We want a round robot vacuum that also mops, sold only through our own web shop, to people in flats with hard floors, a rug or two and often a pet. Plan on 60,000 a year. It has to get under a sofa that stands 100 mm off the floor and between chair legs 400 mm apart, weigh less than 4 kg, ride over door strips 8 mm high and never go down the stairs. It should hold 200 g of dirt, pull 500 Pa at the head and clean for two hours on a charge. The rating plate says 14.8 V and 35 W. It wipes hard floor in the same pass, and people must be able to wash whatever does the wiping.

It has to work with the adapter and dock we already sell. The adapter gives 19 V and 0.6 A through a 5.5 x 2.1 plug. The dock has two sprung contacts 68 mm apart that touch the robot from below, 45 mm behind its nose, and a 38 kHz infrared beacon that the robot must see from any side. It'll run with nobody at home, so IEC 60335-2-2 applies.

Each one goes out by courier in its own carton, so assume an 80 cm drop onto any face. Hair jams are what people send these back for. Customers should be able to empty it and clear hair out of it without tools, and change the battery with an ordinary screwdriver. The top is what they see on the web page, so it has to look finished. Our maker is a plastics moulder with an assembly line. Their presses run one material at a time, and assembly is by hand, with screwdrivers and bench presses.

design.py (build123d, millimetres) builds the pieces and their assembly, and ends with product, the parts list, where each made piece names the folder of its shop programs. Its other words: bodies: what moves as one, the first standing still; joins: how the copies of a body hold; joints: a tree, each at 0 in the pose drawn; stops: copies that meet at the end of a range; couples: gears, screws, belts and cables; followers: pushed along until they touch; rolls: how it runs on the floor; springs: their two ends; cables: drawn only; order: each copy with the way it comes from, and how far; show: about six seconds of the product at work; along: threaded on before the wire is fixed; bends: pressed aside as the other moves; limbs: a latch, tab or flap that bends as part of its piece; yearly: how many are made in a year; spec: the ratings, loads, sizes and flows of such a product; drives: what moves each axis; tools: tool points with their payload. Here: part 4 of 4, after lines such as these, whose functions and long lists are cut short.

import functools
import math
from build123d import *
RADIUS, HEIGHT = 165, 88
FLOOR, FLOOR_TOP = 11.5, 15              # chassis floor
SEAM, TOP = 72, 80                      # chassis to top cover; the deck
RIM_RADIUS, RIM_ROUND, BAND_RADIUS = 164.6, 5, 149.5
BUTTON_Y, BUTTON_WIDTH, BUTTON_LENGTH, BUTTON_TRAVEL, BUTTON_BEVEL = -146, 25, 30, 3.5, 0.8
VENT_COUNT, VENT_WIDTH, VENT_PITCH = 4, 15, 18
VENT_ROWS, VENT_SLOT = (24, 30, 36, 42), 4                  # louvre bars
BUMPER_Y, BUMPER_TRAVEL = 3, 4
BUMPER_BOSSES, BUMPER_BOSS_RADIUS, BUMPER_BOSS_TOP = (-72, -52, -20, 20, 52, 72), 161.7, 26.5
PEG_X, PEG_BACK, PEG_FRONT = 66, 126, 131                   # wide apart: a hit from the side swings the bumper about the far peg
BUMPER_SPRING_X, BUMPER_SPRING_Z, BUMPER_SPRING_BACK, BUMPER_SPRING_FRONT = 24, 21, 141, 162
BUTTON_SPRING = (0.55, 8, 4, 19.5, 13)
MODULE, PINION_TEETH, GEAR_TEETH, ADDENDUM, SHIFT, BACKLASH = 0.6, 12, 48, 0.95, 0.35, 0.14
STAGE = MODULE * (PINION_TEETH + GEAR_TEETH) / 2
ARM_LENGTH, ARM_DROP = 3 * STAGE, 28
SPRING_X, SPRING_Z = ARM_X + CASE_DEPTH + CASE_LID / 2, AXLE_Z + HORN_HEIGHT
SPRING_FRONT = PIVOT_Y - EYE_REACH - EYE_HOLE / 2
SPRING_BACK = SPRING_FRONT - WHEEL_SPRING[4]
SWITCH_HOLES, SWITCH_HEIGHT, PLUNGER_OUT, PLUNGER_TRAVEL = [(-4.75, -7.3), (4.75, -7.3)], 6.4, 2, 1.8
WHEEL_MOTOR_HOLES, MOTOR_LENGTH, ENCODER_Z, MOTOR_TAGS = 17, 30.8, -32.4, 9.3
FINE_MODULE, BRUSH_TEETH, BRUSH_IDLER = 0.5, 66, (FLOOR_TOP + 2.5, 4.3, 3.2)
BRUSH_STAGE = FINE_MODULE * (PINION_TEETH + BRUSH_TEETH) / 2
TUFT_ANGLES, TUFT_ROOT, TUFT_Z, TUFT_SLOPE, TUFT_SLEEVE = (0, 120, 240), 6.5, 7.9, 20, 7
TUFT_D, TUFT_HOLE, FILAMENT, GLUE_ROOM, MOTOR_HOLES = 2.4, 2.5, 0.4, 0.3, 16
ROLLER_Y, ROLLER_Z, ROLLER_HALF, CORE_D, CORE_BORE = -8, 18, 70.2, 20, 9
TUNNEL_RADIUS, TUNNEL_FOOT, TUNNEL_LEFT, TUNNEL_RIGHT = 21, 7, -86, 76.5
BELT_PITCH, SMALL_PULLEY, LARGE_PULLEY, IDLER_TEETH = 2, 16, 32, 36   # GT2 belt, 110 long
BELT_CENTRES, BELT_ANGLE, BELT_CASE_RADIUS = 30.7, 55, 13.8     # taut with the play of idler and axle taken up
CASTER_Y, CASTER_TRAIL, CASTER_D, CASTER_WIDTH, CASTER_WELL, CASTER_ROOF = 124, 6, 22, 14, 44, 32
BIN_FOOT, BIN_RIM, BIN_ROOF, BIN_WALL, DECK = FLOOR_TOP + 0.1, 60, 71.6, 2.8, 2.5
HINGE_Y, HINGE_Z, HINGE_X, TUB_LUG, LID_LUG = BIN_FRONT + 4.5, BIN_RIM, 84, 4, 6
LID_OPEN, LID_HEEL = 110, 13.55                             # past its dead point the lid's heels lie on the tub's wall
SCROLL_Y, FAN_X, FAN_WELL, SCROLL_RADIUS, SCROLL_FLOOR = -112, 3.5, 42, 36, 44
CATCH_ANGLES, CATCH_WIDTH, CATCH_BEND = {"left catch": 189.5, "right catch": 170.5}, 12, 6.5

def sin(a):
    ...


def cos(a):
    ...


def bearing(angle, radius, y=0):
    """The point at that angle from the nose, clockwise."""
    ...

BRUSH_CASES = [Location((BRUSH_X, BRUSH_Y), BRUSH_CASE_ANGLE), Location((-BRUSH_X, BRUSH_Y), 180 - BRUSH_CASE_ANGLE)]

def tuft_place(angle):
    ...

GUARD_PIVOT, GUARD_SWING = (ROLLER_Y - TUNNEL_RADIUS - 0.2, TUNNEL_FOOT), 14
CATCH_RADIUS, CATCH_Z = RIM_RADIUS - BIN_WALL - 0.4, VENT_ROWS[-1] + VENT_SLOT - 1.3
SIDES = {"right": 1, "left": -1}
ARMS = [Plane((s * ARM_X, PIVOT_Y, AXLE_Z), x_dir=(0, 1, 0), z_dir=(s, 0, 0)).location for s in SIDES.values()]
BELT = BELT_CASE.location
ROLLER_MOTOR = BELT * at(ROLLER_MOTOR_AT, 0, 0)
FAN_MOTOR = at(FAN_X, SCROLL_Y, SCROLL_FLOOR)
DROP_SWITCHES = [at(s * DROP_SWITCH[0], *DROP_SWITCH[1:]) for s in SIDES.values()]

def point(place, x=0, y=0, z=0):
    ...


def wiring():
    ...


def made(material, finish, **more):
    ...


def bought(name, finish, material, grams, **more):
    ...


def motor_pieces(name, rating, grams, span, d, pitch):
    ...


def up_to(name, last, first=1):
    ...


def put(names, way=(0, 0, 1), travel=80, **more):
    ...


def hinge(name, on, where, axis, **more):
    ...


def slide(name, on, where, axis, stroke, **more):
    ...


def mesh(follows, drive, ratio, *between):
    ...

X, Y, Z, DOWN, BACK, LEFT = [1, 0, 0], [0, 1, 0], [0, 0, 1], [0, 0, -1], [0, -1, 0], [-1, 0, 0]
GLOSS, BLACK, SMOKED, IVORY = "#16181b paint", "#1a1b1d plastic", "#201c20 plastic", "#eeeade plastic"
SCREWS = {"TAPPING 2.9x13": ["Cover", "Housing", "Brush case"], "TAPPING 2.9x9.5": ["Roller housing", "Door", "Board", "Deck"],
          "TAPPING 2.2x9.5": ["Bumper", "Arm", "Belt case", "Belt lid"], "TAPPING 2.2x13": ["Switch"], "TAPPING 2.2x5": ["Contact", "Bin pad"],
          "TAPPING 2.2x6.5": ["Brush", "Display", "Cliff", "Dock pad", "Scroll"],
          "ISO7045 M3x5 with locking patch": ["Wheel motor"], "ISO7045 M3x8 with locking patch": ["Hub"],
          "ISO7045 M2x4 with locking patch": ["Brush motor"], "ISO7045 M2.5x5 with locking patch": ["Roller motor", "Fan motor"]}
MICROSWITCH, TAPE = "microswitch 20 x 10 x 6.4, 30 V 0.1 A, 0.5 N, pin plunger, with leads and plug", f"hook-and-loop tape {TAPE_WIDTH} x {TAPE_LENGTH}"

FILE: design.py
pieces = {
    **{name: made("ABS V0", GLOSS) for name in ("Top cover", "Centre plate", "Bumper", "Bin top", "Button", "Receiver cap")},
    **{name: made("PC-ABS V0", BLACK) for name in ("Chassis", "Bumper strip", "Battery door", "Bin tub", "Bin deck")},
    **{name: made("PBT-GF30 V0", BLACK) for name in ("Right wheel housing", "Left wheel housing", "Arm case", "Right arm lid", "Left arm lid", "Brush case", "Brush lid",
                                                      "Roller housing", "Belt case", "Belt lid", "Fan scroll")},
    **{name: made("ABS", "#55585c plastic") for name in ("Brush hub", "Roller core", "Drive cap", "Idle cap")},
    **{name: made("PC-ABS", "#55585c plastic") for name in ("Roller guard", "Mop plate")},
    "Wheel hub": made("PBT-GF30", "#55585c plastic"),
    **{name: made("PBT-GF30", IVORY) for name in ("Impeller", "Impeller shroud")},
    **{name: made("PC", SMOKED) for name in ("Display panel", "Bumper window", "Receiver lens")},
    **{name: made("acetal (POM)", IVORY) for name in ("First gear", "Output gear", "Brush idler", "Roller idler", "Roller pulley")},
    **{name: made("PA6", IVORY) for name in ("Second gear", "Brush gear", "Caster roller")},
    **{name: made("acetal (POM)", BLACK) for name in ("Caster fork", "Idle block")},
    "Pinion": made("sintered steel", "steel"),
    "Brush pinion": made("brass C360", "brass"),
    **{name: made("sintered bronze", "bronze") for name in ("Bush", "Small bush")},
    **{name: made("stainless spring steel 301", "steel") for name in ("Wheel spring", "Bumper spring", "Button spring")},
    **{name: made("FR4", "green") for name in ("Main board", "Display board", "Obstacle board", "Cliff board", "Encoder board", "Receiver board")},
    **{name: made("brass C260", "nickel") for name in ("Dock pad", "Bin pad")},
    **{name: made("rubber NR", "#3a3d42 rubber") for name in ("Roller blade", "Scraper", "Inlet flap")},
    "Spring contact": made("phosphor bronze", "nickel", flexible=True),
    "Silver ring": made("ABS", "#c3ccd4 paint"),
    "Cliff window": made("PC", "clear"),
    "Axle": made("cold-heading steel C10C", "nickel"),
    "Caster stem": made("cold-heading steel C10C", "nickel"),
    "Tyre": made("TPE", "black rubber"),
    "Bumper buffer": made("TPE", "black rubber"),
    "Filter tray": made("PP", "#8a8f96 plastic"),
    **{f"{place} gasket": made("foam", "dark grey foam") for place in ("Lid", "Plenum", "Filter")},
    "Mouth gasket": made("rubber EPDM", "black rubber", flexible=True),
    "Carbon foam": made("foam", "black foam"),
    "Felt washer": made("felt", "grey felt"),
    "Mop cloth": made("fabric", "#9db7cf fabric"),
}
for name, piece in pieces.items():
    piece["folder"] = name.lower().replace(" ", "_")
pieces |= {
    **{f"{use} screw": {"bought": size} for size, uses in SCREWS.items() for use in uses},
    **motor_pieces("Wheel motor", "DC motor RF-370, 12 V 0.3 A, 5100 rpm, 2.6 mN m, tail shaft", 52, WHEEL_MOTOR_HOLES, 3, 0.5),
    **motor_pieces("Brush motor", "DC motor RF-500, 12 V 0.1 A, 4500 rpm, 1.2 mN m, with leads and plug", 46, MOTOR_HOLES, 2, 0.4),
    **motor_pieces("Roller motor", "DC motor RS-395, 12 V 0.7 A, 7200 rpm, 8 mN m, with leads and plug", 96, MOTOR_HOLES, 2.5, 0.45),
    **motor_pieces("Fan motor", "brushless DC motor 35 x 20 with built-in driver and ball bearings, 14.8 V 0.9 A, 14000 rpm, 7 mN m, with leads", 76, MOTOR_HOLES, 2.5, 0.45),
    "Gear pin": {"bought": "ISO2338 2x16"}, "Brush pin": {"bought": "ISO2338 2x12"}, "Hinge pin": bought("knurled dowel pin 2 x 14", "steel", "steel", 0.35),
    "Caster pin": bought("knurled dowel pin 3 x 20", "steel", "steel", 1.1), "Roller pin": bought("knurled dowel pin 4 x 12", "steel", "steel", 1.2),
    "Caster clip": {"bought": "DIN6799 3.2"},
    "Main switch": {"bought": "SWITCH rocker"}, "Charging jack": {"bought": "JACK 5.5x2.1"}, "Jack nut": {"bought": "ISO4035 M8x1"},
    "Microswitch": bought(MICROSWITCH, "black plastic", "plastic", 1.6), "Plunger": bought(MICROSWITCH, "red plastic", "plastic", 0.1),
    "Light gate": bought("slotted photo-interrupter, 5 mm slot, 3.3 V, open collector, with lead and plug", "black plastic", "plastic", 1.4),
    "Encoder magnet": bought("bonded neodymium ring magnet 11 x 2 x 2, 8 poles on its face", "dark grey plastic", "plastic", 1.1),
    "Battery pack": bought("Li-ion battery pack 4S 18650, 14.8 V 2600 mAh, with 10 A protection board and NTC thermistor", "#2456b8 plastic", "plastic", 195),
    "Battery socket": bought("wire-to-wire panel socket, 3 poles, 3.96 pitch, 10 A, snap-in", "black plastic", "PA6", 1.3),
    "Battery plug": bought("wire-to-wire latching plug, 3 poles, 3.96 pitch, 10 A", "black plastic", "PA6", 1.1),
    "Belt": bought("toothed belt GT2 110 x 4", "black rubber", "rubber", 0.8),
    "Tuft": bought("nylon bristle tuft 2.4 x 78", "#2a2a2c plastic", "PA6", 0.2),
    "Bristle strip": bought("nylon strip brush 135 x 12.5", "#2a2a2c plastic", "PA6", 2),
    "Pleated filter": bought("pleated filter E10, 40 x 64 x 10, 3 mm pleats", "white paper", "paper", 7),
    # the two tapes peel apart to wash the cloth; they are listed as one unit
    "Hook tape": bought(TAPE, "black fabric", "fabric", 1), "Loop tape": bought(TAPE, "black fabric", "fabric", 1),
}

bodies, joints, couples, joins, stops, springs, followers, drives, order = {"frame": ["Chassis-1"]}, [], [], [], [], [], [], [], []
WHEEL_STAGE, BRUSH_RATIO = GEAR_TEETH / PINION_TEETH, BRUSH_TEETH / PINION_TEETH

# ---------------------------------------------------------------- wheel arms and side drives
for k, (side, s) in enumerate(SIDES.items()):
    n, arm, out, inward = k + 1, f"{side} arm", [s, 0, 0], [-s, 0, 0]
    one = lambda name: f"{name}-{n}"
    two = lambda name: up_to(name, 2 * n, 2 * n - 1)
    three = lambda name: up_to(name, 3 * n, 3 * n - 2)
    lid, housing = f"{side.title()} arm lid-1", f"{side.title()} wheel housing-1"
    bodies |= {
        arm: [one("Arm case"), lid, one("Wheel motor"), one("Encoder board"), one("Bush"), one("Small bush"), *two("Gear pin"), *two("Wheel motor screw"), *three("Arm screw")],
        f"{side} wheel": [one("Axle"), one("Output gear"), one("Wheel hub"), one("Tyre"), one("Hub screw")],
        f"{side} second gear": [one("Second gear")], f"{side} first gear": [one("First gear")],
        f"{side} wheel rotor": [one("Wheel motor shaft"), one("Pinion"), one("Encoder magnet")],
        f"{side} drop plunger": [one("Plunger")],
        f"{side} brush": [one("Brush gear"), one("Brush hub"), one("Brush screw"), one("Felt washer"), *three("Tuft")],
        f"{side} brush idler": [one("Brush idler")], f"{side} brush rotor": [one("Brush motor shaft"), one("Brush pinion")]}
    joints += [
        hinge(arm, "frame", point(ARMS[k]), X, range=[0, ARM_DROP], lifted=True, holds_by="load"),     # the robot's weight holds it up against its spring
        *[hinge(f"{side} {name}", arm, point(ARMS[k], -i * STAGE), X) for i, name in enumerate(("wheel rotor", "first gear", "second gear", "wheel"))],
        *[hinge(f"{side} {name}", "frame", point(BRUSH_CASES[k], i * BRUSH_STAGE, 0, 20), Z) for i, name in enumerate(("brush", "brush idler", "brush rotor"))],
        # the switch's own spring returns its plunger
        slide(f"{side} drop plunger", "frame", point(DROP_SWITCHES[k], 0, 0, 3.2), BACK, [0, PLUNGER_TRAVEL])]
    couples += [
        mesh(f"{side} second gear", f"{side} wheel", WHEEL_STAGE, one("Second gear"), one("Output gear")),
        mesh(f"{side} first gear", f"{side} second gear", WHEEL_STAGE, one("First gear"), one("Second gear")),
        mesh(f"{side} wheel rotor", f"{side} first gear", WHEEL_STAGE, one("Pinion"), one("First gear")),
        mesh(f"{side} brush idler", f"{side} brush", BRUSH_RATIO, one("Brush idler"), one("Brush gear")),
        mesh(f"{side} brush rotor", f"{side} brush idler", BRUSH_RATIO, one("Brush pinion"), one("Brush idler"))]
    followers += [{"joint": f"{side} drop plunger", "between": [one("Plunger"), lid], "toward": -1}]
    stops += [{"joint": arm, "at": 0, "between": [one("Arm case"), housing]}, {"joint": arm, "at": ARM_DROP, "between": [lid, housing]}]
    springs += [{"copy": one("Wheel spring"), "from": ["frame", [s * SPRING_X, SPRING_BACK, SPRING_Z]], "to": [arm, [s * SPRING_X, SPRING_FRONT, SPRING_Z]]},
                {"copy": one("Bumper spring"), "from": ["frame", [s * BUMPER_SPRING_X, BUMPER_SPRING_BACK, BUMPER_SPRING_Z]],
                 "to": ["bumper", [s * BUMPER_SPRING_X, BUMPER_SPRING_FRONT, BUMPER_SPRING_Z]]}]
    drives += [{"joint": f"{side} wheel", "by": [one("Wheel motor"), one("Wheel motor shaft")], "rated": 0.12, "peak": 0.6, "speed": 480},    # 64 to 1, 0.28 m/s
               {"joint": f"{side} brush", "by": [one("Brush motor"), one("Brush motor shaft")], "rated": 0.03, "peak": 0.12, "speed": 890}]  # 30 to 1
    joins += [[one("Bush"), one("Arm case"), "press"], [one("Small bush"), lid, "press"], *[[pin_, one("Arm case"), "press"] for pin_ in two("Gear pin")],
              [one("Pinion"), one("Wheel motor shaft"), "press"], [one("Encoder magnet"), one("Wheel motor shaft"), "press"],
              [one("Encoder board"), one("Wheel motor"), "solder"], [one("Output gear"), one("Axle"), "press"], [one("Tyre"), one("Wheel hub"), "overmould"],
              [one("Brush pinion"), one("Brush motor shaft"), "press"], [one("Brush pin"), one("Brush case"), "press"],
              *[[name, one("Brush hub"), "glue"] for name in three("Tuft")]]
    order += [
        {"group": f"{side} wheel", "steps": [put(one("Wheel hub")), put(one("Tyre"), out)]},     # the tyre is moulded onto the hub, not pushed on
        {"group": f"{side} arm lid", "steps": [put(lid), put(one("Small bush"), inward)]},
        {"group": f"{side} wheel motor", "steps": [put(one("Encoder board")), put([one("Wheel motor"), one("Wheel motor shaft")], out)]},     # comes with its board soldered on
        {"group": arm, "steps": [
            put(one("Arm case")), put(one("Bush"), out), put(two("Gear pin"), out), put(f"@{side} wheel motor", inward),
            put(two("Wheel motor screw"), out), put(one("Encoder magnet"), inward), put(one("Axle"), out),
            put(one("Output gear"), out), put(one("Second gear"), out), put(one("First gear"), out), put(one("Pinion"), out), put(f"@{side} arm lid", out),
            put(three("Arm screw"), out), put(f"@{side} wheel", inward), put(one("Hub screw"), inward)]},
        {"group": f"{side} brush motor", "steps": [put(one("Brush lid")), put([one("Brush motor"), one("Brush motor shaft")]), put(two("Brush motor screw"), DOWN),
                                                   put(one("Brush pinion"), DOWN)]},
        {"group": f"{side} brush", "steps": [put(one("Brush hub")), *[put(name, Plane(BRUSH_CASES[k] * tuft_place(a)).z_dir) for a, name in zip(TUFT_ANGLES, three("Tuft"))]]}]

# ---------------------------------------------------------------- caster, roller, bumper and bin
DECK_GASKETS = ["Lid gasket-1", "Plenum gasket-1", "Filter gasket-1"]
bodies |= {
    "caster": ["Caster fork-1", "Caster stem-1", "Caster clip-1", "Caster pin-1"], "caster roller": ["Caster roller-1"],
    "roller": ["Axle-3", "Roller pulley-1", "Roller core-1", "Drive cap-1", "Idle cap-1", "Roller pin-1", *up_to("Roller blade", 2), *up_to("Bristle strip", 2)],
    "roller idler": ["Roller idler-1"], "roller rotor": ["Roller motor shaft-1", "Pinion-3"],
    "bumper": ["Bumper-1", "Bumper window-1", "Bumper buffer-1", "Bumper strip-1", "Receiver board-1", "Receiver lens-1", "Receiver cap-1", *up_to("Bumper screw", len(BUMPER_BOSSES))],
    "bin": ["Bin tub-1", "Inlet flap-1", *up_to("Hinge pin", 2), "Mop plate-1", *up_to("Hook tape", 4), *up_to("Loop tape", 4), "Mop cloth-1"],
    "bin lid": ["Bin top-1", "Bin deck-1", "Filter tray-1", "Carbon foam-1", "Pleated filter-1", "Fan scroll-1", "Fan motor-1", "Button spring-1", *up_to("Deck screw", 4),
                *DECK_GASKETS, *up_to("Bin pad", 2), *up_to("Bin pad screw", 2), *up_to("Scroll screw", 3), *up_to("Fan motor screw", 2)],
    "fan": ["Fan motor shaft-1", "Impeller-1", "Impeller shroud-1"], "button": ["Button-1"]}
BIN_OUT, CATCHES_BENT = 160, dict.fromkeys(CATCH_ANGLES, CATCH_BEND)
joints += [
    hinge("caster", "frame", (0, CASTER_Y, CASTER_ROOF), Z), hinge("caster roller", "caster", (0, CASTER_Y - CASTER_TRAIL, CASTER_D / 2), X),
    hinge("roller", "frame", point(BELT), X), hinge("roller idler", "frame", point(BELT, BELT_CENTRES), X), hinge("roller rotor", "frame", point(ROLLER_MOTOR), X),
    slide("bumper", "frame", (0, PEG_FRONT, FLOOR), BACK, [0, BUMPER_TRAVEL]),
    slide("bin", "frame", (0, SCROLL_Y, BIN_FOOT), BACK, [0, BIN_OUT], comes_out=True, after={"button": BUTTON_TRAVEL}),
    hinge("bin lid", "bin", (0, HINGE_Y, HINGE_Z), LEFT, range=[0, LID_OPEN], holds_by="hand", after={"button": BUTTON_TRAVEL, "bin": BIN_OUT, **CATCHES_BENT}),
    slide("button", "bin lid", (0, BUTTON_Y, TOP), DOWN, [0, BUTTON_TRAVEL]),
    hinge("fan", "bin lid", point(FAN_MOTOR), Z)]
couples += [{"follows": "roller idler", "drive": "roller", "between": ["Roller idler-1", "Roller pulley-1"], "belt": "Belt-1"},
            mesh("roller rotor", "roller idler", IDLER_TEETH / PINION_TEETH, "Pinion-3", "Roller idler-1")]
stops += [{"joint": "bumper", "at": end, "between": ["Bumper strip-1", "Chassis-1"]} for end in (0, BUMPER_TRAVEL)]
stops += [{"joint": "button", "at": 0, "between": ["Button-1", "Bin top-1"]}, {"joint": "button", "at": BUTTON_TRAVEL, "between": ["Button-1", "Bin deck-1"]},
          {"joint": "bin", "at": 0, "between": ["Bin tub-1", "Chassis-1"]}, *[{"joint": "bin lid", "at": end, "between": ["Bin top-1", "Bin tub-1"]} for end in (0, LID_OPEN)]]
springs += [{"copy": "Button spring-1", "from": ["bin lid", [0, BUTTON_Y, BIN_RIM + DECK]], "to": ["button", [0, BUTTON_Y, BIN_RIM + DECK + BUTTON_SPRING[4]]]}]
drives += [{"joint": "roller", "by": ["Roller motor-1", "Roller motor shaft-1"], "rated": 0.04, "peak": 0.2, "speed": 7200},      # 6 to 1
           {"joint": "fan", "by": ["Fan motor-1", "Fan motor shaft-1"], "rated": 0.007, "peak": 0.015, "speed": 84000}]
joins += [
    *[[name, "Top cover-1", "glue"] for name in ("Centre plate-1", "Silver ring-1", "Display panel-1")],
    ["Bumper window-1", "Bumper-1", "glue"], ["Bumper buffer-1", "Bumper-1", "glue"], ["Receiver lens-1", "Bumper-1", "glue"], ["Receiver cap-1", "Receiver lens-1", "glue"],
    *[[name, "Chassis-1", "glue"] for name in up_to("Cliff window", 4)], ["Main switch-1", "Chassis-1", "snap"],
    ["Battery socket-1", "Chassis-1", "snap"], ["Battery plug-1", "Battery socket-1", "snap"],
    ["Small bush-4", "Chassis-1", "press"], ["Caster stem-1", "Caster fork-1", "press"], ["Caster pin-1", "Caster fork-1", "press"],
    ["Bush-3", "Belt case-1", "press"], ["Small bush-3", "Belt lid-1", "press"], ["Gear pin-5", "Belt case-1", "press"], ["Pinion-3", "Roller motor shaft-1", "press"],
    ["Roller pulley-1", "Axle-3", "press"], ["Drive cap-1", "Roller core-1", "glue"], ["Idle cap-1", "Roller core-1", "glue"], ["Roller pin-1", "Idle cap-1", "press"],
    ["Small bush-5", "Idle block-1", "press"], ["Scraper-1", "Roller guard-1", "glue"], ["Roller guard-1", "Chassis-1", "snap"],
    ["Mouth gasket-1", "Roller housing-1", "glue"],
    # only the flap's top edge is glued; the suction lifts the rest, which is drawn hanging shut
    ["Inlet flap-1", "Bin tub-1", "glue"], *[[name, "Bin tub-1", "press"] for name in up_to("Hinge pin", 2)], ["Filter tray-1", "Bin deck-1", "snap"],
    *[[name, "Bin deck-1", "glue"] for name in DECK_GASKETS], ["Impeller-1", "Fan motor shaft-1", "press"], ["Impeller shroud-1", "Impeller-1", "weld"],
    ["Mop plate-1", "Bin tub-1", "snap"], *[[name, "Mop plate-1", "glue"] for name in up_to("Hook tape", 4)], *[[name, "Mop cloth-1", "sew"] for name in up_to("Loop tape", 4)]]

order += [
    {"group": "caster", "steps": [put("Caster fork-1"), put("Caster stem-1", DOWN), put("Caster roller-1", DOWN), put("Caster pin-1", X)]},
    {"group": "belt lid", "steps": [put("Belt lid-1"), put("Small bush-3", LEFT)]},
    {"group": "roller drive", "steps": [
        put("Belt case-1"), put("Bush-3", X), put("Gear pin-5", X), put(["Roller motor-1", "Roller motor shaft-1"], LEFT), put(up_to("Roller motor screw", 2), X),
        put("Axle-3", X), put("Roller pulley-1", X), put("Belt-1", X), put("Roller idler-1", X), put("Pinion-3", X), put("@belt lid", X), put(up_to("Belt lid screw", 2), X)]},
    {"group": "cleaning head", "steps": [put("Roller housing-1"), put("@roller drive", X), put(up_to("Belt case screw", 2), X), put("Mouth gasket-1", BACK),
                                         put(up_to("Spring contact", 2)), put(up_to("Contact screw", 2))]},
    {"group": "idle bearing", "steps": [put("Idle block-1"), put("Small bush-5", X)]},
    {"group": "roller", "steps": [put("Roller core-1"), put(up_to("Roller blade", 2) + up_to("Bristle strip", 2), X, 150), put("Drive cap-1", X), put("Idle cap-1", LEFT),
                                  put("Roller pin-1", LEFT), put("@idle bearing", LEFT)]},
    {"group": "guard", "steps": [put("Roller guard-1"), put("Scraper-1", DOWN)]},
    {"group": "cover", "steps": [put("Top cover-1"), put("Display board-1", DOWN), put(up_to("Display screw", 4), DOWN), put("Silver ring-1"), put("Centre plate-1"), put("Display panel-1")]},
    {"group": "bumper", "steps": [put("Bumper-1"), put("Bumper window-1", Y), put("Bumper buffer-1", Y), put("Receiver board-1"), put("Receiver lens-1"), put("Receiver cap-1")]},
    {"group": "impeller", "steps": [put("Impeller-1"), put("Impeller shroud-1")]},     # comes welded from its supplier
    {"group": "fan", "steps": [put("Fan scroll-1"), put(["Fan motor-1", "Fan motor shaft-1"], DOWN), put(up_to("Fan motor screw", 2)), put("@impeller")]},
    {"group": "filter", "steps": [put("Filter tray-1"), put("Carbon foam-1"), put("Pleated filter-1")]},
    {"group": "deck", "steps": [put("Bin deck-1"), put("Plenum gasket-1"), put(["Lid gasket-1", "Filter gasket-1"], DOWN), put("@fan", DOWN), put(up_to("Scroll screw", 3), DOWN)]},
    {"group": "bin lid", "steps": [put("Bin top-1"), put(up_to("Bin pad", 2), DOWN), put(up_to("Bin pad screw", 2), DOWN), put("Button-1", DOWN), put("Button spring-1", DOWN),
                                   put("@deck", DOWN), put(up_to("Deck screw", 4), DOWN), put("@filter", DOWN)]},
    # the cloth comes with its loop tapes sewn on; the hook tapes ride on them, and stick to the plate as the cloth is pressed on
    {"group": "mop cloth", "steps": [put("Mop cloth-1"), *[put([f"Hook tape-{n}", f"Loop tape-{n}"]) for n in range(1, 5)]]},
    {"group": "mop", "steps": [put("Mop plate-1"), put("@mop cloth", DOWN)]},
    {"group": "bin", "steps": [put("Bin tub-1"), put("Inlet flap-1", travel=40), put("@bin lid"), put("Hinge pin-1", X), put("Hinge pin-2", LEFT)]},

    put("Chassis-1"), put(up_to("Cliff window", 4) + ["Small bush-4"], DOWN), put(up_to("Dock pad", 2), DOWN), put(up_to("Dock pad screw", 2), DOWN),
    put("Jack nut-1"), put("Charging jack-1", X), put("Main switch-1", X), put("Battery socket-1"),
    put("@caster", DOWN), {"put": ["Caster clip-1"], "path": [[-8, 0, 0], [0, 0, 40]]},
    put(up_to("Brush case", 2)), put(up_to("Brush pin", 2)), put(up_to("Brush gear", 2)), put(up_to("Brush idler", 2)),
    put("@right brush motor"), put("@left brush motor"), put(up_to("Brush case screw", 4)),
    put("@right arm"), put("@left arm"), put("@cleaning head"), put(up_to("Roller housing screw", 4), DOWN),
    put(["Right wheel housing-1", "Left wheel housing-1"]), put(up_to("Housing screw", 6)), put(up_to("Wheel spring", 2)),
    *[put([f"Microswitch-{n}", f"Plunger-{n}"]) for n in (1, 2)], put(up_to("Light gate", 2)), put(up_to("Switch screw", 4)),
    put(up_to("Cliff board", 4)), put(up_to("Cliff screw", 4)), put(up_to("Obstacle board", 5)), put("Main board-1"), put(up_to("Board screw", 4)),
    put("@bin", BACK, BIN_OUT), put("@cover"), put(up_to("Cover screw", 6), DOWN),
    put(up_to("Bumper spring", 2), Y), put("@bumper", Y, 170), put("Bumper strip-1", DOWN), put(up_to("Bumper screw", len(BUMPER_BOSSES)), DOWN),
    put("Battery plug-1", DOWN), put("Battery pack-1", DOWN), put("Battery door-1", DOWN), put(up_to("Door screw", 2), DOWN),
    {"put": ["@roller"], "path": [[-5.9, 0, 0], [0, 0, -60]]},
    {"put": ["@guard"], "turn": {"at": [0, *GUARD_PIVOT], "axis": LEFT, "angle": GUARD_SWING}, "path": [[0, 3.4, -0.85], [0, 0, -60]]},
    put(up_to("Felt washer", 2), DOWN), put("@right brush", DOWN), put("@left brush", DOWN), put(up_to("Brush screw", 2), DOWN),
    put("@mop", DOWN)]

sweep = lambda turns: {"right brush": 360 * turns, "left brush": -360 * turns, "roller": -1080 * turns, "fan": 1800 * turns}
limbs = [{"name": name, "of": "Bin deck-1", "box": [[x - 8, y - 5, CATCH_Z - 3], [x + 8, y + 4, BIN_RIM - 0.5]], "at": [x, y, BIN_RIM], "axis": [-cos(angle), sin(angle), 0],
          "range": [0, CATCH_BEND]} for name, angle in CATCH_ANGLES.items() for x, y in [bearing(angle, CATCH_RADIUS - 0.9)]]

product = {
    "name": "Round robot vacuum with mop",
    "yearly": 60000,
    "pieces": pieces, "bodies": bodies, "joins": joins, "joints": joints, "stops": stops, "couples": couples, "followers": followers, "springs": springs,
    "drives": drives,
    "limbs": limbs,
    "bends": [["Mouth gasket-1", "Bin tub-1"]],
    "rolls": {"along": Y, "wheels": [["right wheel", "Tyre-1"], ["left wheel", "Tyre-2"], ["caster roller", "Caster roller-1"]]},
    "tools": [{"on": "Bin tub-1", "at": [0, -70, 35], "payload_kg": 0.2}],
    # Rails. VBAT: the pack, 14.8 V (16.8 V full), 2.4 A with all drives at their rating and 8.6 A with all at their peak, through 10 A plugs, the 10 A fuse
    #        and the main switch, which cuts every drive. The 12 V motors run at 80 % duty.
    #        ADAPTER: 19 V 0.6 A from the jack or the dock pads. A stand-alone charger takes it to the pack ahead of the switch: 0.53 A, 16.8 V, with the pack's thermistor.
    #        +3V3: step-down converter on the main board, 0.3 A, fed through diodes from VBAT and from ADAPTER, so that a flat robot wakes.
    # Wheel motors and Hall encoders: one DRV8870 bridge each, limited to 1.3 A, six-core leads to the encoder boards. Roller: a third bridge, limited to 3.3 A.
    # Side brushes and fan: one low-side MOSFET each with a flyback diode; the brushes have a shunt, the fan's driver limits itself to 1.9 A, and its pair passes the bin's two contacts.
    # Cliff and obstacle boards and the bumper's light gates: pulsed 3.3 V, signal, ground. Drop switches: controller inputs. Pack: plus, thermistor, minus.
    # Each lead ends in a keyed JST plug; the wires are drawn to the sockets' pins without the plugs' housings
    "cables": wiring(),
    "order": order,
    "show": [{"move": {"roll": 300, **sweep(2)}, "seconds": 2, "steady": True},
             {"move": {"bumper": BUMPER_TRAVEL}, "seconds": 0.3},
             {"move": {"roll": 150, "bumper": 0, "caster": 180, **sweep(3)}, "seconds": 1, "steady": True},
             {"move": {"right arm": ARM_DROP, "left arm": ARM_DROP}, "seconds": 0.4},
             {"move": {"right arm": 0, "left arm": 0}, "seconds": 0.4},
             {"move": {"button": BUTTON_TRAVEL}, "seconds": 0.3},
             {"move": {"bin": BIN_OUT}, "seconds": 0.8},
             {"move": CATCHES_BENT, "seconds": 0.2},
             {"move": {"bin lid": LID_OPEN}, "seconds": 0.8}],
    "spec": {"size": [2 * RADIUS, 2 * RADIUS, HEIGHT], "grams": 3340, "volts": 14.8, "watts": 35, "run_hours": 2,
             "flows": [{"of": "air", "bar": 0.005, "in": [0, ROLLER_Y - CORE_D / 2 - 5, TUNNEL_FOOT + 3], "out": [VENT_PITCH / 2, 2.5 - RIM_RADIUS, VENT_ROWS[1] + VENT_SLOT / 2]}]},
}
